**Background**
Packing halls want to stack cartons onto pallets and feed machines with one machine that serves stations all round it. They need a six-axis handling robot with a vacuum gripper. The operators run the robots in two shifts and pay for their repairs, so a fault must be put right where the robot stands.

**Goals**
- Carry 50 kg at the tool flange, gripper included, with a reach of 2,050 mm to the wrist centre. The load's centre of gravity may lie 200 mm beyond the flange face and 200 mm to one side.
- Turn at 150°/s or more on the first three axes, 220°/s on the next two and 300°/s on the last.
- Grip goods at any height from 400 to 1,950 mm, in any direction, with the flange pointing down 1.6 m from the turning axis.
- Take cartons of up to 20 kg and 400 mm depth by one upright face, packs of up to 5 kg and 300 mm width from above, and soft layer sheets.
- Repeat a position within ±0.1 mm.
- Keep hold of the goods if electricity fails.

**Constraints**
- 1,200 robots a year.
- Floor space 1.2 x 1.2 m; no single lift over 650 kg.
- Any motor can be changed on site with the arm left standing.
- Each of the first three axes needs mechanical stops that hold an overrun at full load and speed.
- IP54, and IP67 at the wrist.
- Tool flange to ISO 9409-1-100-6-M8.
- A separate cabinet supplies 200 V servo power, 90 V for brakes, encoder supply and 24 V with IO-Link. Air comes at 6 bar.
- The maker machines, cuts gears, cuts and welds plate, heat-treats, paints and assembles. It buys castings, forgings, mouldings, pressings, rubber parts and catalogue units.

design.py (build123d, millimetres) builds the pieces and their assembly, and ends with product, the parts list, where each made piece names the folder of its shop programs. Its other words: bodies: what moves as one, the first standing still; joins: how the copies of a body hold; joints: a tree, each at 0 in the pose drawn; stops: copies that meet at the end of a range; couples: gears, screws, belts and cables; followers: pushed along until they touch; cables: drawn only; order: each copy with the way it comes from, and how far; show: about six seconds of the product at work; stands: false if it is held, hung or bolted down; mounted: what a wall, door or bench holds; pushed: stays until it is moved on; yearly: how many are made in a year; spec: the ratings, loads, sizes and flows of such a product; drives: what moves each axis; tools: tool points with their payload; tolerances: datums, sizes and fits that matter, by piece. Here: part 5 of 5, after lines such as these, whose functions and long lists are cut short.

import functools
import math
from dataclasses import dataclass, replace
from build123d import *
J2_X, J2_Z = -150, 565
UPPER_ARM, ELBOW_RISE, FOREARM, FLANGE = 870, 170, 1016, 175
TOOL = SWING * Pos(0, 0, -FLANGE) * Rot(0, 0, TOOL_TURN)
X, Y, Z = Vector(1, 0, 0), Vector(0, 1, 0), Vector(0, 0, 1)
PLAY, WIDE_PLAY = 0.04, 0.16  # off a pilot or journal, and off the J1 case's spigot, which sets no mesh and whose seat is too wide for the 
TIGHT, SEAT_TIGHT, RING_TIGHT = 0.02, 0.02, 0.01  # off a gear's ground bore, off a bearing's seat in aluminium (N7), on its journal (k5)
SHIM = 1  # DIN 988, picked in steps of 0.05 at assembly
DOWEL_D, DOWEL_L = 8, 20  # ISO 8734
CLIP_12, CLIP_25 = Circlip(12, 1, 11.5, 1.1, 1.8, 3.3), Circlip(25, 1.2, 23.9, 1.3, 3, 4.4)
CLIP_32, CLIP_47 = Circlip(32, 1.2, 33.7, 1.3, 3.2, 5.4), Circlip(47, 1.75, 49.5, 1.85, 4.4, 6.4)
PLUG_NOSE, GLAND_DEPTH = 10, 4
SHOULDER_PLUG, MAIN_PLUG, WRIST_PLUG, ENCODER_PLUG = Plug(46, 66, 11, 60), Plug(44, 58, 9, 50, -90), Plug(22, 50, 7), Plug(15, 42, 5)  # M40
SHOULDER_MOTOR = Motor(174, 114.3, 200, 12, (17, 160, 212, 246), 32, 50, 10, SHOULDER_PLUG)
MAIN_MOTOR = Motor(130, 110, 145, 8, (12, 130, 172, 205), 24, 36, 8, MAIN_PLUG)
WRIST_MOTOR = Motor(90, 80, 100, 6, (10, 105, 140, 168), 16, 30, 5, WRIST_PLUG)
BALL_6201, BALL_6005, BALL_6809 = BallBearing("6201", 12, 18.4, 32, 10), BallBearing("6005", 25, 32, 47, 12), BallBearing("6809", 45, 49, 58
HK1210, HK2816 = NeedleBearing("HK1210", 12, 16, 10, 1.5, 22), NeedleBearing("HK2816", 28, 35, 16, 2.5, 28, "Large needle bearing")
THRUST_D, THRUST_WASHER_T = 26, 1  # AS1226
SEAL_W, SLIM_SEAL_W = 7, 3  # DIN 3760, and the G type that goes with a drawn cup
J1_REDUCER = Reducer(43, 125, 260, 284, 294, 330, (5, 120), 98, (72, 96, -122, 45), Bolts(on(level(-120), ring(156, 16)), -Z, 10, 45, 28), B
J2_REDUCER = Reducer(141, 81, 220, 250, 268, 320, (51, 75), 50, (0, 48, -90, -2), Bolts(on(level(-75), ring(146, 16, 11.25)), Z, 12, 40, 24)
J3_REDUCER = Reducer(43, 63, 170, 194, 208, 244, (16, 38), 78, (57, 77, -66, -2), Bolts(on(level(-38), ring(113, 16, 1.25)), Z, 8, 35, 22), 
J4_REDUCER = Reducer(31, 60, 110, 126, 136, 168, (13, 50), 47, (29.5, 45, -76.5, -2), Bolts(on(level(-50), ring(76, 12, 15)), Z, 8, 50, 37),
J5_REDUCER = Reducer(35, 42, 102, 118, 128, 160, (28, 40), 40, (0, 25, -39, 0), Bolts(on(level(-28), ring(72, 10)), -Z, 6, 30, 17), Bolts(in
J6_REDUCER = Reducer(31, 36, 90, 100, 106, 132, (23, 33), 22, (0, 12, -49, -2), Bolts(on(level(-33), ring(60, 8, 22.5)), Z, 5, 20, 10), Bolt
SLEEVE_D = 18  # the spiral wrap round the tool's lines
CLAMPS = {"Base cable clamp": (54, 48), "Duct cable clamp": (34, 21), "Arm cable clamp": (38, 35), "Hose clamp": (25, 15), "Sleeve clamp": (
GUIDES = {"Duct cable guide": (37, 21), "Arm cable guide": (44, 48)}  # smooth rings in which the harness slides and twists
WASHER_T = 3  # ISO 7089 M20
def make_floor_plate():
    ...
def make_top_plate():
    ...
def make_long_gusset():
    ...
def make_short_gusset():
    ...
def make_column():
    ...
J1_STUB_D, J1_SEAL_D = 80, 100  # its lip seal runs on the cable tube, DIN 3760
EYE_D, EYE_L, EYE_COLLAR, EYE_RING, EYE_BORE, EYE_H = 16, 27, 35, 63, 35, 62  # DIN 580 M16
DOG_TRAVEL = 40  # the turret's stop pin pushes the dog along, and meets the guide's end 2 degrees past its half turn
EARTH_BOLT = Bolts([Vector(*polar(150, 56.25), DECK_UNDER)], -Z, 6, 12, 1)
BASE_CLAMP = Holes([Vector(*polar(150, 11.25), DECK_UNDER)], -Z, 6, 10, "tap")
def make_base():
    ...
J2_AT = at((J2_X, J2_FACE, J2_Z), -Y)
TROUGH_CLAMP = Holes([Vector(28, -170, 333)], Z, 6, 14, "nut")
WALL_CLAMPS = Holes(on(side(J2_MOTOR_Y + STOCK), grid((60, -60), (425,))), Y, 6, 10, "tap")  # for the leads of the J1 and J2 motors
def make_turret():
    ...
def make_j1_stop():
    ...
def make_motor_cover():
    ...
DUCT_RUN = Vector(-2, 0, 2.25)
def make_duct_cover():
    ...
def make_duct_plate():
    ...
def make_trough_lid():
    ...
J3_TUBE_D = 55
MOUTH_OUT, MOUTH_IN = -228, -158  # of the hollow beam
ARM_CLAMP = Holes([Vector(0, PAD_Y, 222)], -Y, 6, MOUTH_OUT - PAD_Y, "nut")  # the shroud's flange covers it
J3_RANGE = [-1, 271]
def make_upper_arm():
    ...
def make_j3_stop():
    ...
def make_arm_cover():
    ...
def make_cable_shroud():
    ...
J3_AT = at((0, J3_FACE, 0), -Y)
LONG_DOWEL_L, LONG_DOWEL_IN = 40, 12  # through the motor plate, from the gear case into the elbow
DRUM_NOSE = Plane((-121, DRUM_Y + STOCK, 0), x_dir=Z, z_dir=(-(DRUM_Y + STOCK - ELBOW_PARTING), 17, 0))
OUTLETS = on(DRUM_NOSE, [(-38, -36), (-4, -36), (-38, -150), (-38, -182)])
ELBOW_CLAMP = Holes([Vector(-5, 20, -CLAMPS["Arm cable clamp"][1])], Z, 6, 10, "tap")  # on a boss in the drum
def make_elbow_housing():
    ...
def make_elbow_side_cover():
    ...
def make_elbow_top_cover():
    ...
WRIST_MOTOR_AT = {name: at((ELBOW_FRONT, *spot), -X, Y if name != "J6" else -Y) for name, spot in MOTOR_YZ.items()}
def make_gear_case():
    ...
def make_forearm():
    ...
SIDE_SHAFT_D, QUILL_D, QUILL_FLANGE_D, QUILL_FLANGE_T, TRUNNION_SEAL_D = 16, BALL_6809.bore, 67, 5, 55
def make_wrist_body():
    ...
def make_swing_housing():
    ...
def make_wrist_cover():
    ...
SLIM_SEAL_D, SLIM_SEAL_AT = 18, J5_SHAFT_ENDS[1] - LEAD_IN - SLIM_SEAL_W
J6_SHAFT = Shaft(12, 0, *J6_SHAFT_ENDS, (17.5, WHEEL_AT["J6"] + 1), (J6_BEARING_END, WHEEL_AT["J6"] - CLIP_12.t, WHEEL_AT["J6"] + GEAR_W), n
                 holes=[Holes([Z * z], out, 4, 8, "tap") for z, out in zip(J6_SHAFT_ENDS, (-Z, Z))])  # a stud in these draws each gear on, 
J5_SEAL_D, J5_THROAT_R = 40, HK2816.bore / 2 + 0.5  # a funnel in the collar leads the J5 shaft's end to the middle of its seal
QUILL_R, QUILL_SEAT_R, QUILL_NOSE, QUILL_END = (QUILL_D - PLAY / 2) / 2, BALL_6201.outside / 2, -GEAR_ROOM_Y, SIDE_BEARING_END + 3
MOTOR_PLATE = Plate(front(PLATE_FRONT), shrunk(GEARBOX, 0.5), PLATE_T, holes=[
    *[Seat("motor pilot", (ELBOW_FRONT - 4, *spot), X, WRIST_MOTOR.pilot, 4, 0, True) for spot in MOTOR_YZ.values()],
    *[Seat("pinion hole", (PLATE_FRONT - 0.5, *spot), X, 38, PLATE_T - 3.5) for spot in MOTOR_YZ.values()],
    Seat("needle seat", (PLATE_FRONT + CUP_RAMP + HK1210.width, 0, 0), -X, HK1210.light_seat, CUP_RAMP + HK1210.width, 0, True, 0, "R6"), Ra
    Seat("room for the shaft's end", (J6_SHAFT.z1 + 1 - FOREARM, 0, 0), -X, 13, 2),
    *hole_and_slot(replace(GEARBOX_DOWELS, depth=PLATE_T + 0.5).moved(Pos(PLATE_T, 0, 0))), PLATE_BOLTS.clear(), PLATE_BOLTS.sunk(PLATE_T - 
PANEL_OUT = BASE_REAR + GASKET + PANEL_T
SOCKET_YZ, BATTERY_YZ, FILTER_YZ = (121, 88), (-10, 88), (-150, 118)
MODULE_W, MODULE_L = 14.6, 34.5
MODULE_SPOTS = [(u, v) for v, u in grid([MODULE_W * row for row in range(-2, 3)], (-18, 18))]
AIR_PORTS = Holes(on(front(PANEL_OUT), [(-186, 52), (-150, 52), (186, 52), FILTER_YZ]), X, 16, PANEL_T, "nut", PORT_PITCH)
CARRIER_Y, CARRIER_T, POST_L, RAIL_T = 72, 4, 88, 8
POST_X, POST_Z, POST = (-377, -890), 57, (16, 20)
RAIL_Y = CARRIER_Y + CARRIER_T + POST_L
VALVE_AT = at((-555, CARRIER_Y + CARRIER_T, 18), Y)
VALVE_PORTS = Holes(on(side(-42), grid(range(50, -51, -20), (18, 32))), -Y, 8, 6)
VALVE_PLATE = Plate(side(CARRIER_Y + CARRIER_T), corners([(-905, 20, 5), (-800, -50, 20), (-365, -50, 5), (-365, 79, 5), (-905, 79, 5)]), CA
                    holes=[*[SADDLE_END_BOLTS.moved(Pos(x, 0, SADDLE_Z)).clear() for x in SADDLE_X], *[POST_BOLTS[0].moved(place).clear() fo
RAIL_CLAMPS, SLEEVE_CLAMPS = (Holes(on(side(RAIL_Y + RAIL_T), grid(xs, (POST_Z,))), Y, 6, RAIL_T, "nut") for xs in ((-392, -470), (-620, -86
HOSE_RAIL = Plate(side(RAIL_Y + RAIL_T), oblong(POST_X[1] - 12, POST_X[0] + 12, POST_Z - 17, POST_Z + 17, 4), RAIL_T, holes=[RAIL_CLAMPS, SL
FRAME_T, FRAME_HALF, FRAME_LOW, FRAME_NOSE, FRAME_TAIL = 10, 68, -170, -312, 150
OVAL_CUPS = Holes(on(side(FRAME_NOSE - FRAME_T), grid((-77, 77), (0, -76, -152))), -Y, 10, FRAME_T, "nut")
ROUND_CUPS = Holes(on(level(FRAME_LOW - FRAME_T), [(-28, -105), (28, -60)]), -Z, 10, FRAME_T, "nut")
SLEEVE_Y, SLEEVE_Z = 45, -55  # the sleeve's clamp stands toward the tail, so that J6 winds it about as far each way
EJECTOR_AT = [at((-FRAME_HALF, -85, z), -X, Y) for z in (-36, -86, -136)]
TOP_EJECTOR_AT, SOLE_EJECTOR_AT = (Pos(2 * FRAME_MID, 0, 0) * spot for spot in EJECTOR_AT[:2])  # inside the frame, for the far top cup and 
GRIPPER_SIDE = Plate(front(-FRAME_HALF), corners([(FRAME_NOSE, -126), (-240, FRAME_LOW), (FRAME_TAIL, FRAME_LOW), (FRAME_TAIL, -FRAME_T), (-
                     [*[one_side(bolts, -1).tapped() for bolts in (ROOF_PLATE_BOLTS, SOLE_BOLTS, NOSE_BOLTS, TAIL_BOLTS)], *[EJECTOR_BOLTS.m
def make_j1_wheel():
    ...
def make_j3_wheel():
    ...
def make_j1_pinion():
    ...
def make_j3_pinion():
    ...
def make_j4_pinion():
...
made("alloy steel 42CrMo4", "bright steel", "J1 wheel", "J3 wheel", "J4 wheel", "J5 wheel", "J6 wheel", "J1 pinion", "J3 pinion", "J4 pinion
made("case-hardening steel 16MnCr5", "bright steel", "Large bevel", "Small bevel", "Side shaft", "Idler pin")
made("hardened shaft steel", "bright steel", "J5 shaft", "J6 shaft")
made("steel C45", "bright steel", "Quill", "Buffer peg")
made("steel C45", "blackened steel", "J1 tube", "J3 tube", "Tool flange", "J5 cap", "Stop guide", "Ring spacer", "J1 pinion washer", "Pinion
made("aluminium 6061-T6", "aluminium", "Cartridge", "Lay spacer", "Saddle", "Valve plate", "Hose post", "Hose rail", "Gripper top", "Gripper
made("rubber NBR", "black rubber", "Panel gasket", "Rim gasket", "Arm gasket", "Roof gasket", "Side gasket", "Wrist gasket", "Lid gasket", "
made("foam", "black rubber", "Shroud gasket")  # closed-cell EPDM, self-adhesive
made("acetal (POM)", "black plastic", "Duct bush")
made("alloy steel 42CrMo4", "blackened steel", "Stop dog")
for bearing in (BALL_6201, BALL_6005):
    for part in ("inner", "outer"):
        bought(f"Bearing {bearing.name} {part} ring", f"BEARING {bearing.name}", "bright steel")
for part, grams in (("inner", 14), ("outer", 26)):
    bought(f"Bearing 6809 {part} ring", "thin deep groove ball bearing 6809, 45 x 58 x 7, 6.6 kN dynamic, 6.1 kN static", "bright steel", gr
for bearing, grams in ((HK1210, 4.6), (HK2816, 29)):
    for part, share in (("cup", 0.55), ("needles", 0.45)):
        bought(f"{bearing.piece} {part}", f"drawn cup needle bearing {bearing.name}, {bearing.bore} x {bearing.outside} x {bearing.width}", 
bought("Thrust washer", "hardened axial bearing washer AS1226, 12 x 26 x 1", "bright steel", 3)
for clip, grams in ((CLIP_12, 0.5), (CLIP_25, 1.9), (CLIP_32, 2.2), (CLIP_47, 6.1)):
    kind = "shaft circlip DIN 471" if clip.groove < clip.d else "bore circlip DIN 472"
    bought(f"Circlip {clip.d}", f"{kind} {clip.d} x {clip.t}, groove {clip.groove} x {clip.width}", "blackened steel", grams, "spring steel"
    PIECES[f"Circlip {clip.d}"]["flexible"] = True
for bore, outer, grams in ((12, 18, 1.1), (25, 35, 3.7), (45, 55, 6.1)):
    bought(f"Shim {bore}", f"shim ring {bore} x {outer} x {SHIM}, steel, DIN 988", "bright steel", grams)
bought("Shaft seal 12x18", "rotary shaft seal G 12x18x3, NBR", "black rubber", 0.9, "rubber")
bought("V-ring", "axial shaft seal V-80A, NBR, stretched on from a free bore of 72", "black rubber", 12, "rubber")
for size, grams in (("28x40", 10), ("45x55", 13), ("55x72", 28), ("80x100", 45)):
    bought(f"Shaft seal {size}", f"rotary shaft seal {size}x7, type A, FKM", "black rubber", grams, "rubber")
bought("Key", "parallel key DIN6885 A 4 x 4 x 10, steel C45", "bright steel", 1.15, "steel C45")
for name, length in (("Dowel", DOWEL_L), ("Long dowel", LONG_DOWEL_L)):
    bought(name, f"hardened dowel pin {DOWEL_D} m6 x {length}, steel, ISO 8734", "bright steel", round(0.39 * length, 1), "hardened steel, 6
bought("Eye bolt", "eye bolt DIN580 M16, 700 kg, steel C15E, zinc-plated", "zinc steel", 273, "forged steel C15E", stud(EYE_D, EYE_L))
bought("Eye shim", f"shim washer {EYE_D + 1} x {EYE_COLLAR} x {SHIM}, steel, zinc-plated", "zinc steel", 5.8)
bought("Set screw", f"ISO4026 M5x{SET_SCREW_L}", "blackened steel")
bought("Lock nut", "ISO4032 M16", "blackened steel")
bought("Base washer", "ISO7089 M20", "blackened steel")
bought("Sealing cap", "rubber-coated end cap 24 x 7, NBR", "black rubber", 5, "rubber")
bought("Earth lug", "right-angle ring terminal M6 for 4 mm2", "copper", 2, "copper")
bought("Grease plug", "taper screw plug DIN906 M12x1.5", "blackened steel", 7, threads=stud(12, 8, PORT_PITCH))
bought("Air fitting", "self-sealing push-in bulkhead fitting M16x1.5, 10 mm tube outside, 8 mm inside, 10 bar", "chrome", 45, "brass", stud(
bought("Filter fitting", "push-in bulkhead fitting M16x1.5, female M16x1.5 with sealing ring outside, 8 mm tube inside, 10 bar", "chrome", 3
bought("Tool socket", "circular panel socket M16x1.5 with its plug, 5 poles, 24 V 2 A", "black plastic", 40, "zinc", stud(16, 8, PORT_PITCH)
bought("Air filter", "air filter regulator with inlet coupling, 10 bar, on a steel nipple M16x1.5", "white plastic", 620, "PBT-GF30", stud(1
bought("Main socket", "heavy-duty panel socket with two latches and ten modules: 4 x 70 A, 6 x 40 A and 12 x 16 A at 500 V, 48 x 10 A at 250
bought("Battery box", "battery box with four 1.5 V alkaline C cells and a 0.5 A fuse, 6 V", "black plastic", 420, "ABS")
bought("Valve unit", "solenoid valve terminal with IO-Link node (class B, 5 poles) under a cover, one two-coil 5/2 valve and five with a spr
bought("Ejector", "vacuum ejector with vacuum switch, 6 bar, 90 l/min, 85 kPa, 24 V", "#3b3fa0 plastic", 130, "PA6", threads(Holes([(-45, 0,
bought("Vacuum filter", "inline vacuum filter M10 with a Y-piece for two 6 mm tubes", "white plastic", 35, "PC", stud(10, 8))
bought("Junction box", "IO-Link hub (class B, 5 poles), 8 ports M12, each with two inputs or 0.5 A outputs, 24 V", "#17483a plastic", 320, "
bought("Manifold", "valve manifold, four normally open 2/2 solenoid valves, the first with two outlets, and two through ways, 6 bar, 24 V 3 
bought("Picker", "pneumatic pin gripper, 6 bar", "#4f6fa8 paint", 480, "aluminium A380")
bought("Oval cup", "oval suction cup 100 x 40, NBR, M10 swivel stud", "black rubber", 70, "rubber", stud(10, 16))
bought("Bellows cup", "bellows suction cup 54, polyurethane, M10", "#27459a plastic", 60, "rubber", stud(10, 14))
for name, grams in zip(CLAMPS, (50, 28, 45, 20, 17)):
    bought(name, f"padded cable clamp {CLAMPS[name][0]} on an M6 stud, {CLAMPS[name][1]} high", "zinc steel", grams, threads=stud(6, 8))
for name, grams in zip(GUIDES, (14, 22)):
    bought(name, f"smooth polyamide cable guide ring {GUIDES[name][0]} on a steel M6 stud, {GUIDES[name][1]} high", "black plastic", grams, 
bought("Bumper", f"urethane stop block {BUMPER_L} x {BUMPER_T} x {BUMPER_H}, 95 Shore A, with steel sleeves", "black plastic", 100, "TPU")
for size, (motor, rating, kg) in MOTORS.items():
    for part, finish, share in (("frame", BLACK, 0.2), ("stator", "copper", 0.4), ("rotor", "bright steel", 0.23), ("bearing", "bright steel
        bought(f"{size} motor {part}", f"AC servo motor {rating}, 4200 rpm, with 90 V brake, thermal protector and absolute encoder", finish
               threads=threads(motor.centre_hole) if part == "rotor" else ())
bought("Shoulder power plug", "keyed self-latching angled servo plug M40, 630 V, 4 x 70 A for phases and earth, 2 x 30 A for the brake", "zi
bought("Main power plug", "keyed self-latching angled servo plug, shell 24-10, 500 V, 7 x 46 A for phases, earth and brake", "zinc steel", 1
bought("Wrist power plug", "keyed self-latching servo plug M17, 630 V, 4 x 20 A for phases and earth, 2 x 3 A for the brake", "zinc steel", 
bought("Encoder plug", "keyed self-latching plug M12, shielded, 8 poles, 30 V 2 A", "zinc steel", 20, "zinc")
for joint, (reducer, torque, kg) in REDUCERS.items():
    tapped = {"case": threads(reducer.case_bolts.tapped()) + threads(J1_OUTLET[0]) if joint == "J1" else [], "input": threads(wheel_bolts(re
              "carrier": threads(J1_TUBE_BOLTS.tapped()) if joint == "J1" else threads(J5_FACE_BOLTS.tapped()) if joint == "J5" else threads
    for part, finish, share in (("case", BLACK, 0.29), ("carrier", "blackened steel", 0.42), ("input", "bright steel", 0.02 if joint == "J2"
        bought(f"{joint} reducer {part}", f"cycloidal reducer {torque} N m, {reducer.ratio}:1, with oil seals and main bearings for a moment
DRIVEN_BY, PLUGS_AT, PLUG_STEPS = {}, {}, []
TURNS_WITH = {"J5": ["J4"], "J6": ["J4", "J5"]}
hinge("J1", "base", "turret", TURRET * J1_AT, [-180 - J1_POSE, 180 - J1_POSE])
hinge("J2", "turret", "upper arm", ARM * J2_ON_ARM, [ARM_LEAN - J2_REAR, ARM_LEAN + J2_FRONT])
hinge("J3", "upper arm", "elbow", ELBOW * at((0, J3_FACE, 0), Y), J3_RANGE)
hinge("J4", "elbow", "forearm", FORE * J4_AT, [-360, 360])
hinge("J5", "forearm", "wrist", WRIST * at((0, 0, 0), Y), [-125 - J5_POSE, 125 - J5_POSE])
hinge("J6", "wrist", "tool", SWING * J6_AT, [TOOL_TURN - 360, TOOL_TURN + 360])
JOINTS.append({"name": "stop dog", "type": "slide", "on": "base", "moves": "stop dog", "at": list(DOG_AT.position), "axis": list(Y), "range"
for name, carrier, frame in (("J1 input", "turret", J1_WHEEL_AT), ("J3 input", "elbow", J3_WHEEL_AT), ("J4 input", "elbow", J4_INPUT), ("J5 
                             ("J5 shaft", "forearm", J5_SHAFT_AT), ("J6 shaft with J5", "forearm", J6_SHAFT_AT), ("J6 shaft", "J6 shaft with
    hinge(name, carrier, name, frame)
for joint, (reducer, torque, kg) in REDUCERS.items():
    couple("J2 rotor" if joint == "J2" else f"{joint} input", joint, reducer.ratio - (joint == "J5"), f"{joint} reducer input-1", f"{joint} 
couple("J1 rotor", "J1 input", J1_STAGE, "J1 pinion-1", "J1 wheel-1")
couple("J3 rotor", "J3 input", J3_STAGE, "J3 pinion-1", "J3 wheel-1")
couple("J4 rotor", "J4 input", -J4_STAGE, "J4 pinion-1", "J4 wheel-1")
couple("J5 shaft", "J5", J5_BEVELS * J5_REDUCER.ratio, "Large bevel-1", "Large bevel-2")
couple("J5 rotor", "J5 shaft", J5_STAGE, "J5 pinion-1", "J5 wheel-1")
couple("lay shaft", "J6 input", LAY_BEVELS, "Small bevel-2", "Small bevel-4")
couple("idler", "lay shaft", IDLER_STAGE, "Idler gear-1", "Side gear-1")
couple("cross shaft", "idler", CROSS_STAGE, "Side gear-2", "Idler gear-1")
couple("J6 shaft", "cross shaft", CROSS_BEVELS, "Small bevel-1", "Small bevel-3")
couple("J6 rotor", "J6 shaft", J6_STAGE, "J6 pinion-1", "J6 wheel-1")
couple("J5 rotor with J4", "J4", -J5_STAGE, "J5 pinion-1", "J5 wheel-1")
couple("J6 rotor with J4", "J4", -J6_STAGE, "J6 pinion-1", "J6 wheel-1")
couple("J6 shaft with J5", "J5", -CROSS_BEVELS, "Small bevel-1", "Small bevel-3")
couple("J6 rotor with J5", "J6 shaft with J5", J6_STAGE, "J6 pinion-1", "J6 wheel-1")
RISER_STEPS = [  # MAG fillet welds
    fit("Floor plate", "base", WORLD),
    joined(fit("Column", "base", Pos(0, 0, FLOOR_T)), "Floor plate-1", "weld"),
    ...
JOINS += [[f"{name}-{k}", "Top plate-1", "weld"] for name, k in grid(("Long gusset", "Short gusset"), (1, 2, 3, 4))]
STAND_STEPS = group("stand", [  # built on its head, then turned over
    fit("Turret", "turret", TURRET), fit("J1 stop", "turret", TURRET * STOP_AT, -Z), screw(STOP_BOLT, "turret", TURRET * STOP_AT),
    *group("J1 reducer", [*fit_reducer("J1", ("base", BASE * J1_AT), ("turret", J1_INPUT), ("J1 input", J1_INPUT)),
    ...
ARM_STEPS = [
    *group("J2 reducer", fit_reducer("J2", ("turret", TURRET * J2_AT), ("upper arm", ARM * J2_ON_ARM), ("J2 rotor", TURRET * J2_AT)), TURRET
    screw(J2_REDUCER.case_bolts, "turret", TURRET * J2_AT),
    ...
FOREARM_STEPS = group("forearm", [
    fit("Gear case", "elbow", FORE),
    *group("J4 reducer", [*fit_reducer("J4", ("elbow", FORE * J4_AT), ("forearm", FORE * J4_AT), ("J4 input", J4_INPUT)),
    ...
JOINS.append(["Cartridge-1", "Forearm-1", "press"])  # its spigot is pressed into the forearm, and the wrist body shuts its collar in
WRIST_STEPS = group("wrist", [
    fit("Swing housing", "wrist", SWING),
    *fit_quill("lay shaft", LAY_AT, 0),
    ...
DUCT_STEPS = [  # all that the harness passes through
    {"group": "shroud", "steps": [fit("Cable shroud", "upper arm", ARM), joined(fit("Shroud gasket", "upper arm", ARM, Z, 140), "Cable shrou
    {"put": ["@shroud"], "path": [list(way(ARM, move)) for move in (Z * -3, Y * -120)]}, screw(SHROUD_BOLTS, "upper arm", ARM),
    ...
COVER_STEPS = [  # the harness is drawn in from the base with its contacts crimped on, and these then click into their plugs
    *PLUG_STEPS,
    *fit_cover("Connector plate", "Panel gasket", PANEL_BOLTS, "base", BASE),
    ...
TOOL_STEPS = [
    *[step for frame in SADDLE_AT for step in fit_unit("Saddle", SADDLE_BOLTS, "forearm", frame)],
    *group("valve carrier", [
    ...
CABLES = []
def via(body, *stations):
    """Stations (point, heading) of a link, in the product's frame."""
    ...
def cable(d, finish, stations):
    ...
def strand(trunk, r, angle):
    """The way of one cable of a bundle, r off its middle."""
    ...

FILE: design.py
def plugged(stations, plug, where):
    """A cable ends in its plug's gland; one that runs away from the plug turns back into it."""
    (body, start, ahead), gland = stations[-1], where * plug.gland
    out, end = way(gland), gland.position
    if ahead.dot(out) > 0.99:
        start += out * (end - start).dot(out)
        across, r = (end - start).normalized(), min((end - start).length / 2 - 0.5, 4 * plug.cable)
        stations = stations + [(body, start, out), (body, start + (out + across) * r, across), (body, end + (out - across) * r, across)]
    return stations + [(body, end, -out), (body, end - out * GLAND_DEPTH, -out)]


# The harness is of robot cable for 360 degrees of twist a metre, in a braided sleeve. It is clamped on both sides of each main axis, and bows between its clamps by more than the twist takes up:
#   J1, base to trough: 180 degrees in 0.6 m. J2, duct to upper arm: 113 degrees in 0.5 m. J3, the foot of the upper arm to the elbow: 136 degrees in 0.85 m.
J3_TWIST = sum(J3_RANGE) / 2
ARM_LINE = MOUTH_OUT + CLAMPS["Arm cable clamp"][1]
J3_LAY = via("upper arm", *[((x, y, z), Z) for x, y, z in ((10, -194, 370), (16, -197, 520), (9, -201, 670), (0, -203, UPPER_ARM - 40))])
UNDER_J1 = via("base", (BASE_CLAMP.points[0] - Z * CLAMPS["Base cable clamp"][1], (-1, -0.5, 0)), ((50, 6, 54), (-1, -0.15, 0)), ((0, 0, 104), Z))
IN_J1 = UNDER_J1 + via("turret", ((0, 0, 316), Z))
IN_J3 = IN_J1 + via("turret", ((10, -54, 371), (0.3, -1, 0)), (TROUGH_CLAMP.points[0] + Z * CLAMPS["Duct cable clamp"][1], -Y), ((32, -262, 360), -Y), ((9, -298, 386), DUCT_RUN), ((-126, -298, 538), DUCT_RUN), ((J2_X, -262, J2_Z), Y)) \
    + via("upper arm", ((0, ARM_LINE - 39, 0), Y), ((0, ARM_LINE, 39), Z), ((0, ARM_LINE, ARM_CLAMP.points[0].Z), Z)) + J3_LAY + via("upper arm", ((0, -163, UPPER_ARM), Y)) \
    + via("elbow", *[(ELBOW_CLAMP.points[0] + Vector(0, y, CLAMPS["Arm cable clamp"][1]), Y) for y in (-8, 8)])
IN_DRUM = IN_J3 + via("elbow", ((-5, 38, 0), Y))
TO_WRIST_MOTORS = IN_DRUM + via("elbow", ((-5, 77, 40), Z), ((-5, 82, 95), Z), ((35, 86, 135), X))
POWER, SIGNAL, RED_HOSE, BLACK_HOSE = "black rubber", "#2f8f3a plastic", "#a3222a plastic", "black plastic"


def from_socket(module, shift=0):
    u, v = MODULE_SPOTS[module]
    return via("base", ((PANEL_OUT - 8, SOCKET_YZ[0] + u + shift, SOCKET_YZ[1] + v), -X))


def wall_clamp(k, lift):
    """The leads of the J1 or J2 motor rise from the tube and pass their clamp."""
    middle, ahead = WALL_CLAMPS.points[k] + Vector(0, CLAMPS["Hose clamp"][1], lift), X * (1 - 2 * k)
    return via("turret", (middle - ahead * 8, ahead), (middle + ahead * 8, ahead))


for joint, plug, start, trunk, r, angle, more in (
    ("J1", MAIN_PLUG, from_socket(2), IN_J1, 20, 162, wall_clamp(0, -4) + via("turret", ((122, 26, 465), (0.7, 0.45, 1)))),
    ("J1", ENCODER_PLUG, from_socket(7, -8), IN_J1, 20, 130, wall_clamp(0, 5) + via("turret", ((100, 24, 480), (0.3, 0.2, 1)), ((136, 58, 536), (0.3, 1, 0.4)))),
    ("J2", SHOULDER_PLUG, from_socket(0), IN_J1, 21, 195, wall_clamp(1, -4) + via("turret", ((J2_X, 95, 428), Y))),
    ("J2", ENCODER_PLUG, from_socket(7, 8), IN_J1, 20, 228, wall_clamp(1, 6) + via("turret", ((-96, 45, 432), Y), ((-84, 190, 445), Y))),
    ("J3", MAIN_PLUG, from_socket(3), IN_J3, 0, 0, via("elbow", ((-5, 57, -29), -Z), ((-13, 86, -60), (-0.3, 1, 0)))),
    ("J3", ENCODER_PLUG, from_socket(8, -8), IN_DRUM, 13.5, 30, via("elbow", ((-56, 115, -42), Y), ((-30, 155, -34), (1, 0, 0.45)))),
    *[(joint, plug, start, TO_WRIST_MOTORS, r, angle + 120 * k, []) for k, joint in enumerate(WRIST_MOTOR_AT)
      for plug, start, r, angle in ((WRIST_PLUG, from_socket(4, 18 * k), 9, 0), (ENCODER_PLUG, from_socket(8, 8 + 10 * k), 13.5, 90))],
):
    signal = plug is ENCODER_PLUG
    cable(plug.cable, SIGNAL if signal else POWER, plugged(start + strand(trunk, r, angle) + more, plug, PLUGS_AT[joint][signal]))
cable(3, RED_HOSE, via("base", ((PANEL_OUT, *BATTERY_YZ), -X), ((245, 50, 100), Y), ((PANEL_OUT - 8, SOCKET_YZ[0] - 30, SOCKET_YZ[1] + MODULE_W), X)))
LUG = EARTH_BOLT.points[0] + X * 10
cable(4, "#b9c22a plastic", from_socket(1, 14) + via("base", (LUG + Vector(35, 0, -45), -X), (LUG - Z * 14, Z), (LUG - Z * EARTH_BOLT.grip, Z)))
NOSE = DRUM_NOSE.z_dir
for k in (0, 1):
    cable(5, POWER, from_socket(9, 3 + 9 * k) + strand(IN_DRUM, 13.5, 150 + 120 * k) + via("elbow", ((-62, 90, 20 * k - 24), (-0.7, 1, 0)), (OUTLETS[k] - NOSE * 26, NOSE), (OUTLETS[k] - NOSE * 8, NOSE)))
    cable(8, BLACK_HOSE, via("base", (AIR_PORTS.points[3 * k] - X * TUBE_STOP, -X), (AIR_PORTS.points[3 * k] - X * COLLET_END, -X), ((215, 30 * k - 150, 50 + 35 * k), (-1, 1, -0.5 * k))) + strand(IN_J3, 9, 60 + 120 * k)[1:]
          + via("elbow", ((-40, 58 + 10 * k, 8 * k - 16), (-1, 0, -0.5)), (OUTLETS[3 - k] - NOSE * COLLET_END, NOSE), (OUTLETS[3 - k] - NOSE * TUBE_STOP, NOSE)))

HOSE_Y = RAIL_Y + RAIL_T + CLAMPS["Hose clamp"][1]
# The tool's lines cross J4 in one loop, from the elbow's fittings to the rail's first clamp, and J5 and J6 in another, from the rail's last clamp to the gripper's.
# Nothing holds a loop between these ends: its stations only say how it hangs. It winds loosely round the forearm's root, or round the neck behind the flange.
LOOP_LAY = 345  # the two hoses lie side by side, the red one outermost
ELBOW_LOOP = via("elbow", ((-345, -65, -20), (-1, -0.2, -0.05)), ((-480, 65, -60), (0.05, 1, -0.25))) \
    + via("forearm", ((-365, 220, -245), (1, 0.7, 0.3)), ((-235, 250, -60), (0, -0.35, 1)), ((POST_X[0] + 12, HOSE_Y, POST_Z), -X), ((RAIL_CLAMPS.points[0].X - 8, HOSE_Y, POST_Z), -X))
WRIST_LOOP = via("forearm", ((-972, 168, -20), (-0.15, -0.4, -1)), ((-940, 55, -95), (0.3, -1, -0.15)), ((-925, -90, -90), (-0.1, -1, -0.1))) \
    + via("tool", ((150, -230, 50), (0.1, -0.35, -1)), ((150, -250, -110), (-0.1, 0.2, -1)), ((120, -150, -195), (-0.2, 1, 0)), ((96, -60, -125), (-0.15, 0.75, 1)))

SLEEVED = via("forearm", *[((x, HOSE_Y, POST_Z), -X) for x in (-590, SLEEVE_CLAMPS.points[1].X, POST_X[1])]) + WRIST_LOOP \
    + via("tool", *[((FRAME_HALF + CLAMPS["Sleeve clamp"][1], SLEEVE_Y + y, SLEEVE_Z), Y) for y in (-8, 8)])
cable(10, RED_HOSE, via("elbow", (OUTLETS[2] + NOSE * TUBE_STOP, NOSE), (OUTLETS[2] + NOSE * 30, NOSE)) + strand(ELBOW_LOOP, 6, LOOP_LAY) + SLEEVED[:1])
cable(10, BLACK_HOSE, via("elbow", (OUTLETS[3] + NOSE * TUBE_STOP, NOSE), (OUTLETS[3] + NOSE * 30, NOSE)) + strand(ELBOW_LOOP, 6, LOOP_LAY + 180)
      + via("forearm", ((-432, HOSE_Y - 2, 24), (-0.3, -0.4, -1)), ((-444, 135, 8), (-0.2, -1, 0)), ((-479, CARRIER_Y + 28, 18), -X)))
for k, ending in enumerate((SLEEVED[:1], via("forearm", ((-428, HOSE_Y - 2, 80), (-0.5, -0.3, 1)), ((-444, 150, 88), (-0.3, -1, -0.3)), ((-479, CARRIER_Y + 28, 46), -X)))):
    cable(5, POWER, via("elbow", (OUTLETS[k] + NOSE * 30, NOSE), ((-235, 50, 12 * k - 4), (-0.5, -1, 0.1))) + strand(ELBOW_LOOP, 7, LOOP_LAY + 90 + 180 * k) + ending)
cable(SLEEVE_D, POWER, SLEEVED)  # the ejectors' air line, the picker's two lines and the tool's cable run on inside this spiral wrap
for k in (0, 1):
    cable(4, BLACK_HOSE, via("forearm", ((VALVE_AT * Pos(VALVE_PORTS.points[k] + Y * VALVE_PORTS.depth)).position, Z), ((-525 + 10 * k, 135, 92), (-0.4, 1, 0)), ((-557 + 5 * k, HOSE_Y, 80), (-1, 0.2, -0.7))) + SLEEVED[:1])
    cable(4, BLACK_HOSE, SLEEVED[-1:] + via("tool", ((105, 120, -35 - 38 * k), Y), ((42, 172, -25 - 40 * k), -X)))
    cable(4, POWER, via("tool", ((-FRAME_HALF - 46, 108 - 26 * k, -105), -X), ((-138 - 9 * k, 140, -108 - 6 * k), Y), ((-75, 178, -112 - 12 * k), X), ((20 * k - 30, 172, -80), Z)))
cable(10, BLACK_HOSE, SLEEVED[-1:] + via("tool", ((105, 120, SLEEVE_Z), Y), ((42, 172, -45), -X)))
cable(5, POWER, SLEEVED[-1:] + via("tool", ((100, 150, -135), (-0.2, 1, -0.2)), ((0, 235, -165), -X), ((-150, 165, -145), (-0.5, -1, 0.1)), ((-FRAME_HALF - 46, 108, -135), X)))
for k, frame in enumerate(EJECTOR_AT):
    z, cup_z = frame.position.Z, OVAL_CUPS.points[k].Z
    outlet, stud_y = (frame * Pos(-149, 0, 20)).position, FRAME_NOSE + 6
    cable(6, RED_HOSE, via("tool", ((-42, 172, -25 - 20 * k), -X), ((-135 - 9 * k, 110, -50 - 25 * k), -Y), ((-115, 15, z), (0.6, -1, 0)), ((frame * Pos(45, 0, 20)).position, -Y)))
    cable(6, RED_HOSE, via("tool", (outlet, -Y), ((OVAL_CUPS.points[k].X, stud_y, cup_z), -Y)))
    source = via("tool", (outlet, -Y), ((-FRAME_HALF, -267, -54 - 27 * k), X)) if k else via("tool", ((TOP_EJECTOR_AT * Pos(-149, 0, 20)).position, -Y))  # the far top cup has its own ejector
    cable(6, RED_HOSE, source + via("tool", ((FRAME_HALF - 6, -262, -54 - 27 * k), X), ((86, -280, (cup_z - 54 - 27 * k) / 2), (0, -1, 1 - k)), ((-OVAL_CUPS.points[k].X, stud_y, cup_z), -Y)))
cable(6, RED_HOSE, via("tool", ((-42, 172, -76), -X), ((-162, 110, -122), -Y), ((-112, 15, -108), (1, -0.2, 0.2)), ((-FRAME_HALF, 15, -96), X), ((0, 10, -88), X), ((SOLE_EJECTOR_AT * Pos(45, 0, 20)).position, -Y)))
cable(6, RED_HOSE, via("tool", ((-42, 172, -35), -X), ((-140, 110, -62), -Y), ((-112, 15, -66), (1, -0.2, -0.2)), ((-FRAME_HALF, 15, -80), X), ((0, 10, -50), X), ((TOP_EJECTOR_AT * Pos(45, 0, 20)).position, -Y)))
SOLE_LOOPS = [[((20, -255, -97), (-1, 0, -0.6)), ((2, -234, -108), Y)], [((38, -255, -107), -Z), ((38, -234, -128), Y)]]
for k, cup in enumerate(ROUND_CUPS.points):
    cable(6, RED_HOSE, via("tool", ((SOLE_EJECTOR_AT * Pos(-149, 0, 20)).position, -Y), *SOLE_LOOPS[k], (cup + Vector(0, -24, 38), Y), (cup + Z * 14, -Z)))
    cable(6, RED_HOSE, via("tool", ((20 * k - 10, FRAME_TAIL + FRAME_T + 52, -45), Y), ((30 * k - 15, 285 - 25 * k, -135), -Z), ((20 * k - 10, FRAME_TAIL + FRAME_T + 30, -287), -Z)))


def copies(name, piece):
    return [where * piece for where in PLACES[name]]


if __name__ == "__main__":
    assembly = Compound(children=[
        *copies("Floor plate", make_floor_plate()),  # Floor plate
        *copies("Column", make_column()),  # Column
        *copies("Long gusset", make_long_gusset()),  # Long gusset
        *copies("Short gusset", make_short_gusset()),  # Short gusset
        *copies("Top plate", make_top_plate()),  # Top plate
        *copies("Base", make_base()),  # Base
        *copies("Connector plate", make_connector_plate()),  # Connector plate
        *copies("Panel gasket", make_panel_gasket()),  # Panel gasket
        *copies("Turret", make_turret()),  # Turret
        *copies("J1 stop", make_j1_stop()),  # J1 stop
        *copies("Stop guide", make_stop_guide()),  # Stop guide
        *copies("Stop dog", make_stop_dog()),  # Stop dog
        *copies("Motor cover", make_motor_cover()),  # Motor cover
        *copies("Rim gasket", make_rim_gasket()),  # Rim gasket
        *copies("Trough lid", make_trough_lid()),  # Trough lid
        *copies("Lid gasket", make_lid_gasket()),  # Lid gasket
        *copies("Trough gasket", make_trough_gasket()),  # Trough gasket
        *copies("Duct plate", make_duct_plate()),  # Duct plate
        *copies("Duct bush", make_duct_bush()),  # Duct bush
        *copies("Duct gasket", make_duct_gasket()),  # Duct gasket
        *copies("Duct cover", make_duct_cover()),  # Duct cover
        *copies("J1 tube", make_j1_tube()),  # J1 tube
        *copies("J1 wheel", make_j1_wheel()),  # J1 wheel
        *copies("J1 pinion", make_j1_pinion()),  # J1 pinion
        *copies("Upper arm", make_upper_arm()),  # Upper arm
        *copies("Cable shroud", make_cable_shroud()),  # Cable shroud
        *copies("Shroud gasket", make_shroud_gasket()),  # Shroud gasket
        *copies("J3 stop", make_j3_stop()),  # J3 stop
        *copies("J3 buffer", make_j3_buffer()),  # J3 buffer
        *copies("Buffer peg", make_buffer_peg()),  # Buffer peg
        *copies("Arm cover", make_arm_cover()),  # Arm cover
        *copies("Arm gasket", make_arm_gasket()),  # Arm gasket
        *copies("J3 tube", make_j3_tube()),  # J3 tube
        *copies("J3 wheel", make_j3_wheel()),  # J3 wheel
        *copies("J3 pinion", make_j3_pinion()),  # J3 pinion
        *copies("Elbow housing", make_elbow_housing()),  # Elbow housing
        *copies("Elbow top cover", make_elbow_top_cover()),  # Elbow top cover
        *copies("Roof gasket", make_roof_gasket()),  # Roof gasket
        *copies("Elbow side cover", make_elbow_side_cover()),  # Elbow side cover
        *copies("Side gasket", make_side_gasket()),  # Side gasket
        *copies("Motor plate", make_motor_plate()),  # Motor plate
        *copies("Gear case", make_gear_case()),  # Gear case
        *copies("J4 pinion", make_j4_pinion()),  # J4 pinion
        *copies("J5 pinion", make_j5_pinion()),  # J5 pinion
        *copies("J6 pinion", make_j6_pinion()),  # J6 pinion
        *copies("J4 wheel", make_j4_wheel()),  # J4 wheel
        *copies("J5 wheel", make_j5_wheel()),  # J5 wheel
        *copies("J6 wheel", make_j6_wheel()),  # J6 wheel
        *copies("Collar", make_collar()),  # Collar
        *copies("Forearm", make_forearm()),  # Forearm
        *copies("Cartridge", make_cartridge()),  # Cartridge
        *copies("J5 shaft", make_j5_shaft()),  # J5 shaft
        *copies("J6 shaft", make_j6_shaft()),  # J6 shaft
        *copies("Wrist body", make_wrist_body()),  # Wrist body
        *copies("Swing housing", make_swing_housing()),  # Swing housing
        *copies("Wrist cover", make_wrist_cover()),  # Wrist cover
        *copies("Wrist gasket", make_wrist_gasket()),  # Wrist gasket
        *copies("J5 cap", make_j5_cap()),  # J5 cap
        *copies("Large bevel", make_large_bevel()),  # Large bevel
        *copies("Small bevel", make_small_bevel()),  # Small bevel
        *copies("Side shaft", make_side_shaft()),  # Side shaft
        *copies("Quill", make_quill()),  # Quill
        *copies("Side gear", make_side_gear()),  # Side gear
        *copies("Idler gear", make_idler_gear()),  # Idler gear
        *copies("Lay spacer", make_lay_spacer()),  # Lay spacer
        *copies("Ring spacer", make_ring_spacer()),  # Ring spacer
        *copies("Idler pin", make_idler_pin()),  # Idler pin
        *copies("J1 pinion washer", make_j1_pinion_washer()),  # J1 pinion washer
        *copies("Pinion washer", make_pinion_washer()),  # Pinion washer
        *copies("Tool flange", make_tool_flange()),  # Tool flange
        *copies("Saddle", make_saddle()),  # Saddle
        *copies("Valve plate", make_valve_plate()),  # Valve plate
        *copies("Hose post", make_hose_post()),  # Hose post
        *copies("Hose rail", make_hose_rail()),  # Hose rail
        *copies("Gripper top", make_gripper_top()),  # Gripper top
        *copies("Gripper side", make_gripper_side()),  # Gripper side
        *copies("Gripper sole", make_gripper_sole()),  # Gripper sole
        *copies("Gripper tail", make_gripper_tail()),  # Gripper tail
        *copies("Cup plate", make_cup_plate()),  # Cup plate
        *copies("Key", make_key()),  # Key
        *copies("Eye bolt", make_eye_bolt()),  # Eye bolt
        *copies("Eye shim", make_ring(EYE_D + 1, EYE_COLLAR, SHIM, 0)),  # Eye shim
        *copies("Grease plug", make_grease_plug()),  # Grease plug
        *copies("Set screw", make_set_screw()),  # Set screw
        *copies("Lock nut", make_lock_nut()),  # Lock nut
        *copies("Base washer", make_ring(21, 37, WASHER_T, 0)),  # Base washer
        *copies("Sealing cap", make_ring(0, 24.2, SEAL_W)),  # Sealing cap
        *copies("Earth lug", make_earth_lug()),  # Earth lug
        *copies("Air fitting", make_air_fitting()),  # Air fitting
        *copies("Filter fitting", make_filter_fitting()),  # Filter fitting
        *copies("Tool socket", make_tool_socket()),  # Tool socket
        *copies("Air filter", make_air_filter()),  # Air filter
        *copies("Main socket", make_main_socket()),  # Main socket
        *copies("Battery box", make_battery_box()),  # Battery box
        *copies("Valve unit", make_valve_unit()),  # Valve unit
        *copies("Ejector", make_ejector()),  # Ejector
        *copies("Vacuum filter", make_vacuum_filter()),  # Vacuum filter
        *copies("Junction box", make_junction_box()),  # Junction box
        *copies("Manifold", make_manifold()),  # Manifold
        *copies("Picker", make_picker()),  # Picker
        *copies("Oval cup", make_oval_cup()),  # Oval cup
        *copies("Bellows cup", make_bellows_cup()),  # Bellows cup
        *copies("Bumper", make_bumper()),  # Bumper
        *copies("Shoulder motor frame", SHOULDER_MOTOR.make_frame()),  # Shoulder motor frame
        *copies("Shoulder motor stator", SHOULDER_MOTOR.make_stator()),  # Shoulder motor stator
        *copies("Shoulder motor rotor", SHOULDER_MOTOR.make_rotor()),  # Shoulder motor rotor
        *copies("Shoulder motor bearing", SHOULDER_MOTOR.make_bearing()),  # Shoulder motor bearing
        *copies("Shoulder motor brake", SHOULDER_MOTOR.make_brake()),  # Shoulder motor brake
        *copies("Shoulder motor encoder", SHOULDER_MOTOR.make_encoder()),  # Shoulder motor encoder
        *copies("Main motor frame", MAIN_MOTOR.make_frame()),  # Main motor frame
        *copies("Main motor stator", MAIN_MOTOR.make_stator()),  # Main motor stator
        *copies("Main motor rotor", MAIN_MOTOR.make_rotor()),  # Main motor rotor
        *copies("Main motor bearing", MAIN_MOTOR.make_bearing()),  # Main motor bearing
        *copies("Main motor brake", MAIN_MOTOR.make_brake()),  # Main motor brake
        *copies("Main motor encoder", MAIN_MOTOR.make_encoder()),  # Main motor encoder
        *copies("Wrist motor frame", WRIST_MOTOR.make_frame()),  # Wrist motor frame
        *copies("Wrist motor stator", WRIST_MOTOR.make_stator()),  # Wrist motor stator
        *copies("Wrist motor rotor", WRIST_MOTOR.make_rotor()),  # Wrist motor rotor
        *copies("Wrist motor bearing", WRIST_MOTOR.make_bearing()),  # Wrist motor bearing
        *copies("Wrist motor brake", WRIST_MOTOR.make_brake()),  # Wrist motor brake
        *copies("Wrist motor encoder", WRIST_MOTOR.make_encoder()),  # Wrist motor encoder
        *copies("J1 reducer case", J1_REDUCER.make_case()),  # J1 reducer case
        *copies("J1 reducer carrier", J1_REDUCER.make_carrier()),  # J1 reducer carrier
        *copies("J1 reducer input", J1_REDUCER.make_input()),  # J1 reducer input
        *copies("J1 reducer disc", J1_REDUCER.make_disc()),  # J1 reducer disc
        *copies("J1 reducer crank", J1_REDUCER.make_crank()),  # J1 reducer crank
        *copies("J1 reducer bearing", J1_REDUCER.make_bearing()),  # J1 reducer bearing
        *copies("J1 reducer seal", J1_REDUCER.make_seal()),  # J1 reducer seal
        *copies("J2 reducer case", J2_REDUCER.make_case()),  # J2 reducer case
        *copies("J2 reducer carrier", J2_REDUCER.make_carrier()),  # J2 reducer carrier
        *copies("J2 reducer input", J2_REDUCER.make_input()),  # J2 reducer input
        *copies("J2 reducer disc", J2_REDUCER.make_disc()),  # J2 reducer disc
        *copies("J2 reducer crank", J2_REDUCER.make_crank()),  # J2 reducer crank
        *copies("J2 reducer bearing", J2_REDUCER.make_bearing()),  # J2 reducer bearing
        *copies("J2 reducer seal", J2_REDUCER.make_seal()),  # J2 reducer seal
        *copies("J3 reducer case", J3_REDUCER.make_case()),  # J3 reducer case
        *copies("J3 reducer carrier", J3_REDUCER.make_carrier()),  # J3 reducer carrier
        *copies("J3 reducer input", J3_REDUCER.make_input()),  # J3 reducer input
        *copies("J3 reducer disc", J3_REDUCER.make_disc()),  # J3 reducer disc
        *copies("J3 reducer crank", J3_REDUCER.make_crank()),  # J3 reducer crank
        *copies("J3 reducer bearing", J3_REDUCER.make_bearing()),  # J3 reducer bearing
        *copies("J3 reducer seal", J3_REDUCER.make_seal()),  # J3 reducer seal
        *copies("J4 reducer case", J4_REDUCER.make_case()),  # J4 reducer case
        *copies("J4 reducer carrier", J4_REDUCER.make_carrier()),  # J4 reducer carrier
        *copies("J4 reducer input", J4_REDUCER.make_input()),  # J4 reducer input
        *copies("J4 reducer disc", J4_REDUCER.make_disc()),  # J4 reducer disc
        *copies("J4 reducer crank", J4_REDUCER.make_crank()),  # J4 reducer crank
        *copies("J4 reducer bearing", J4_REDUCER.make_bearing()),  # J4 reducer bearing
        *copies("J4 reducer seal", J4_REDUCER.make_seal()),  # J4 reducer seal
        *copies("J5 reducer case", J5_REDUCER.make_case()),  # J5 reducer case
        *copies("J5 reducer carrier", J5_REDUCER.make_carrier()),  # J5 reducer carrier
        *copies("J5 reducer input", J5_REDUCER.make_input()),  # J5 reducer input
        *copies("J5 reducer disc", J5_REDUCER.make_disc()),  # J5 reducer disc
        *copies("J5 reducer crank", J5_REDUCER.make_crank()),  # J5 reducer crank
        *copies("J5 reducer bearing", J5_REDUCER.make_bearing()),  # J5 reducer bearing
        *copies("J5 reducer seal", J5_REDUCER.make_seal()),  # J5 reducer seal
        *copies("J6 reducer case", J6_REDUCER.make_case()),  # J6 reducer case
        *copies("J6 reducer carrier", J6_REDUCER.make_carrier()),  # J6 reducer carrier
        *copies("J6 reducer input", J6_REDUCER.make_input()),  # J6 reducer input
        *copies("J6 reducer disc", J6_REDUCER.make_disc()),  # J6 reducer disc
        *copies("J6 reducer crank", J6_REDUCER.make_crank()),  # J6 reducer crank
        *copies("J6 reducer bearing", J6_REDUCER.make_bearing()),  # J6 reducer bearing
        *copies("J6 reducer seal", J6_REDUCER.make_seal()),  # J6 reducer seal
        *copies("Bearing 6201 inner ring", BALL_6201.make_inner()),  # Bearing 6201 inner ring
        *copies("Bearing 6201 outer ring", BALL_6201.make_outer()),  # Bearing 6201 outer ring
        *copies("Bearing 6005 inner ring", BALL_6005.make_inner()),  # Bearing 6005 inner ring
        *copies("Bearing 6005 outer ring", BALL_6005.make_outer()),  # Bearing 6005 outer ring
        *copies("Bearing 6809 inner ring", BALL_6809.make_inner()),  # Bearing 6809 inner ring
        *copies("Bearing 6809 outer ring", BALL_6809.make_outer()),  # Bearing 6809 outer ring
        *copies("Needle bearing cup", HK1210.make_cup()),  # Needle bearing cup
        *copies("Needle bearing needles", HK1210.make_needles()),  # Needle bearing needles
        *copies("Large needle bearing cup", HK2816.make_cup()),  # Large needle bearing cup
        *copies("Large needle bearing needles", HK2816.make_needles()),  # Large needle bearing needles
        *copies("Thrust washer", make_ring(12.1, THRUST_D, THRUST_WASHER_T, 0)),  # Thrust washer
        *copies("Circlip 12", CLIP_12.make()),  # Circlip 12
        *copies("Circlip 25", CLIP_25.make()),  # Circlip 25
        *copies("Circlip 32", CLIP_32.make()),  # Circlip 32
        *copies("Circlip 47", CLIP_47.make()),  # Circlip 47
        *copies("Shim 12", make_ring(12.1, 18, SHIM, 0)),  # Shim 12
        *copies("Shim 25", make_ring(25.1, 35, SHIM, 0)),  # Shim 25
        *copies("Shim 45", make_ring(45.1, 55, SHIM, 0)),  # Shim 45
        *copies("Shaft seal 12x18", make_shaft_seal(J6_SHAFT.d, SLIM_SEAL_D, SLIM_SEAL_W)),  # Shaft seal 12x18
        *copies("Shaft seal 28x40", make_shaft_seal(HK2816.bore, J5_SEAL_D)),  # Shaft seal 28x40
        *copies("Shaft seal 45x55", make_shaft_seal(2 * QUILL_R, TRUNNION_SEAL_D)),  # Shaft seal 45x55
        *copies("Shaft seal 55x72", make_shaft_seal(J3_TUBE_D - PLAY, 72)),  # Shaft seal 55x72
        *copies("Shaft seal 80x100", make_shaft_seal(J1_STUB_D - PLAY, J1_SEAL_D)),  # Shaft seal 80x100
        *copies("V-ring", make_v_ring()),  # V-ring
        *copies("Base cable clamp", make_cable_clamp(*CLAMPS["Base cable clamp"])),  # Base cable clamp
        *copies("Duct cable clamp", make_cable_clamp(*CLAMPS["Duct cable clamp"])),  # Duct cable clamp
        *copies("Arm cable clamp", make_cable_clamp(*CLAMPS["Arm cable clamp"])),  # Arm cable clamp
        *copies("Hose clamp", make_cable_clamp(*CLAMPS["Hose clamp"])),  # Hose clamp
        *copies("Sleeve clamp", make_cable_clamp(*CLAMPS["Sleeve clamp"])),  # Sleeve clamp
        *copies("Duct cable guide", make_cable_clamp(*GUIDES["Duct cable guide"])),  # Duct cable guide
        *copies("Arm cable guide", make_cable_clamp(*GUIDES["Arm cable guide"])),  # Arm cable guide
        *copies("Shoulder power plug", SHOULDER_PLUG.make()),  # Shoulder power plug
        *copies("Main power plug", MAIN_PLUG.make()),  # Main power plug
        *copies("Wrist power plug", WRIST_PLUG.make()),  # Wrist power plug
        *copies("Encoder plug", ENCODER_PLUG.make()),  # Encoder plug
        *copies("O-ring 42.5", make_o_ring(42.5)),  # O-ring 42.5
        *copies("O-ring 50", make_o_ring(50)),  # O-ring 50
        *copies("O-ring 52.5", make_o_ring(52.5)),  # O-ring 52.5
        *copies("O-ring 54", make_o_ring(54)),  # O-ring 54
        *copies("O-ring 65.5", make_o_ring(65.5)),  # O-ring 65.5
        *copies("O-ring 67.5", make_o_ring(67.5)),  # O-ring 67.5
        *copies("O-ring 68", make_o_ring(68)),  # O-ring 68
        *copies("O-ring 82", make_o_ring(82)),  # O-ring 82
        *copies("O-ring 102", make_o_ring(102)),  # O-ring 102
        *copies("O-ring 108", make_o_ring(108)),  # O-ring 108
        *copies("O-ring 112", make_o_ring(112)),  # O-ring 112
        *copies("O-ring 116", make_o_ring(116)),  # O-ring 116
        *copies("O-ring 130", make_o_ring(130)),  # O-ring 130
        *copies("O-ring 138", make_o_ring(138)),  # O-ring 138
        *copies("O-ring 186", make_o_ring(186)),  # O-ring 186
        *copies("O-ring 210", make_o_ring(210)),  # O-ring 210
        *copies("O-ring 251", make_o_ring(251)),  # O-ring 251
        *copies("O-ring 270", make_o_ring(270)),  # O-ring 270
        *copies("O-ring 296", make_o_ring(296)),  # O-ring 296
        *copies("Dowel", make_ring(0, DOWEL_D + RING_TIGHT, DOWEL_L, 0.8)),  # Dowel
        *copies("Long dowel", make_ring(0, DOWEL_D + RING_TIGHT, LONG_DOWEL_L, 0.8)),  # Long dowel
        *copies("Screw M4x10", make_screw(4, 10)),  # Screw M4x10
        *copies("Screw M4x12", make_screw(4, 12)),  # Screw M4x12
        *copies("Screw M4x16", make_screw(4, 16)),  # Screw M4x16
        *copies("Screw M5x12", make_screw(5, 12)),  # Screw M5x12
        *copies("Screw M5x16", make_screw(5, 16)),  # Screw M5x16
        *copies("Screw M5x20", make_screw(5, 20)),  # Screw M5x20
        *copies("Screw M5x35", make_screw(5, 35)),  # Screw M5x35
        *copies("Screw M6x12", make_screw(6, 12)),  # Screw M6x12
        *copies("Screw M6x16", make_screw(6, 16)),  # Screw M6x16
        *copies("Screw M6x20", make_screw(6, 20)),  # Screw M6x20
        *copies("Screw M6x25", make_screw(6, 25)),  # Screw M6x25
        *copies("Screw M6x30", make_screw(6, 30)),  # Screw M6x30
        *copies("Screw M6x45", make_screw(6, 45)),  # Screw M6x45
        *copies("Screw M8x20", make_screw(8, 20)),  # Screw M8x20
        *copies("Screw M8x25", make_screw(8, 25)),  # Screw M8x25
        *copies("Screw M8x30", make_screw(8, 30)),  # Screw M8x30
        *copies("Screw M8x35", make_screw(8, 35)),  # Screw M8x35
        *copies("Screw M8x40", make_screw(8, 40)),  # Screw M8x40
        *copies("Screw M8x50", make_screw(8, 50)),  # Screw M8x50
        *copies("Screw M10x20", make_screw(10, 20)),  # Screw M10x20
        *copies("Screw M10x25", make_screw(10, 25)),  # Screw M10x25
        *copies("Screw M10x35", make_screw(10, 35)),  # Screw M10x35
        *copies("Screw M10x45", make_screw(10, 45)),  # Screw M10x45

        *copies("Screw M10x120", make_screw(10, 120)),  # Screw M10x120
        *copies("Screw M12x30", make_screw(12, 30)),  # Screw M12x30
        *copies("Screw M12x40", make_screw(12, 40)),  # Screw M12x40
        *copies("Screw M16x65", make_screw(16, 65)),  # Screw M16x65
        *copies("Screw M20x50", make_screw(20, 50)),  # Screw M20x50
    ])

# Joint torque = motor torque x ratio x 0.85 (0.8 through the wrist's shafts and bevel gears); the controller caps the peaks of J2 and J3 at 2.5 times their reducers' rating.
DRIVES = {"J1": (1310, 4380, 175), "J2": (3100, 7800, 175), "J3": (1310, 3500, 175), "J4": (275, 710, 250), "J5": (270, 695, 250), "J6": (189, 480, 355)}
# The pilots that centre the J2 and J3 reducers' cases in the turret and the elbow housing.
TOLERANCES = {name: {"features": [{"at": list((place * Pos(unit.body / 2, 0, -unit.flange_at[1] - 3)).position), "size": "H7"}]}
              for name, unit, place in (("Turret", J2_REDUCER, J2_AT), ("Elbow housing", J3_REDUCER, J3_AT))}
product = {
    "name": "Six-axis handling robot, 50 kg, 2,050 mm",
    "yearly": 1200,
    "pieces": PIECES,
    "bodies": BODIES,
    "joins": JOINS,
    "joints": JOINTS,
    "couples": COUPLES,
    "stops": [{"joint": "stop dog", "at": end, "between": ["Stop dog-1", "Stop guide-1"]} for end in (-DOG_TRAVEL, DOG_TRAVEL)],
    "followers": [{"joint": "stop dog", "between": ["Stop dog-1", "J1 stop-1"], "pushed": True}],
    # The J6 motor turns with J4 as well as with J5
    "drives": [{"joint": joint, "by": DRIVEN_BY[joint], "rated": rated, "peak": peak, "speed": speed, "brake": True, **({"with": TURNS_WITH[joint][-1]} if joint in TURNS_WITH else {})} for joint, (rated, peak, speed) in DRIVES.items()],
    "tools": [{"on": "Tool flange-1", "at": list(TOOL.position), "payload_kg": 50}],
    "cables": CABLES,
    "tolerances": TOLERANCES,
    "order": RISER_STEPS + STAND_STEPS + ARM_STEPS + FOREARM_STEPS + WRIST_STEPS + DUCT_STEPS + COVER_STEPS + TOOL_STEPS,
    "show": [
        {"move": {"J2": 30, "J3": 55, "J5": -25}, "seconds": 1},
        {"move": {"J1": 50, "J2": 75, "J3": 85, "J5": -10, "J6": 85}, "seconds": 1.2},
        {"move": {"J1": 0, "J2": 38, "J3": 95, "J4": 90, "J5": 80, "J6": 0}, "seconds": 1.2},
        {"move": {"J1": -135, "J2": 70, "J3": 80, "J4": 180, "J5": 105, "J6": -95}, "seconds": 1.5},
        {"move": {"J1": -30, "J2": 25, "J3": 55, "J4": 0, "J5": 0, "J6": 0}, "seconds": 1.2},
        {"move": {"J1": 0, "J2": 0, "J3": 0}, "seconds": 0.8},
    ],
    "stands": False,
    "mounted": ["Floor plate-1"],  # by eight anchors, which belong to the floor
    "spec": {"grams": 560000 + 430000 + 15000, "mates": [["Tool flange-1", "PCD 100"]]},
}
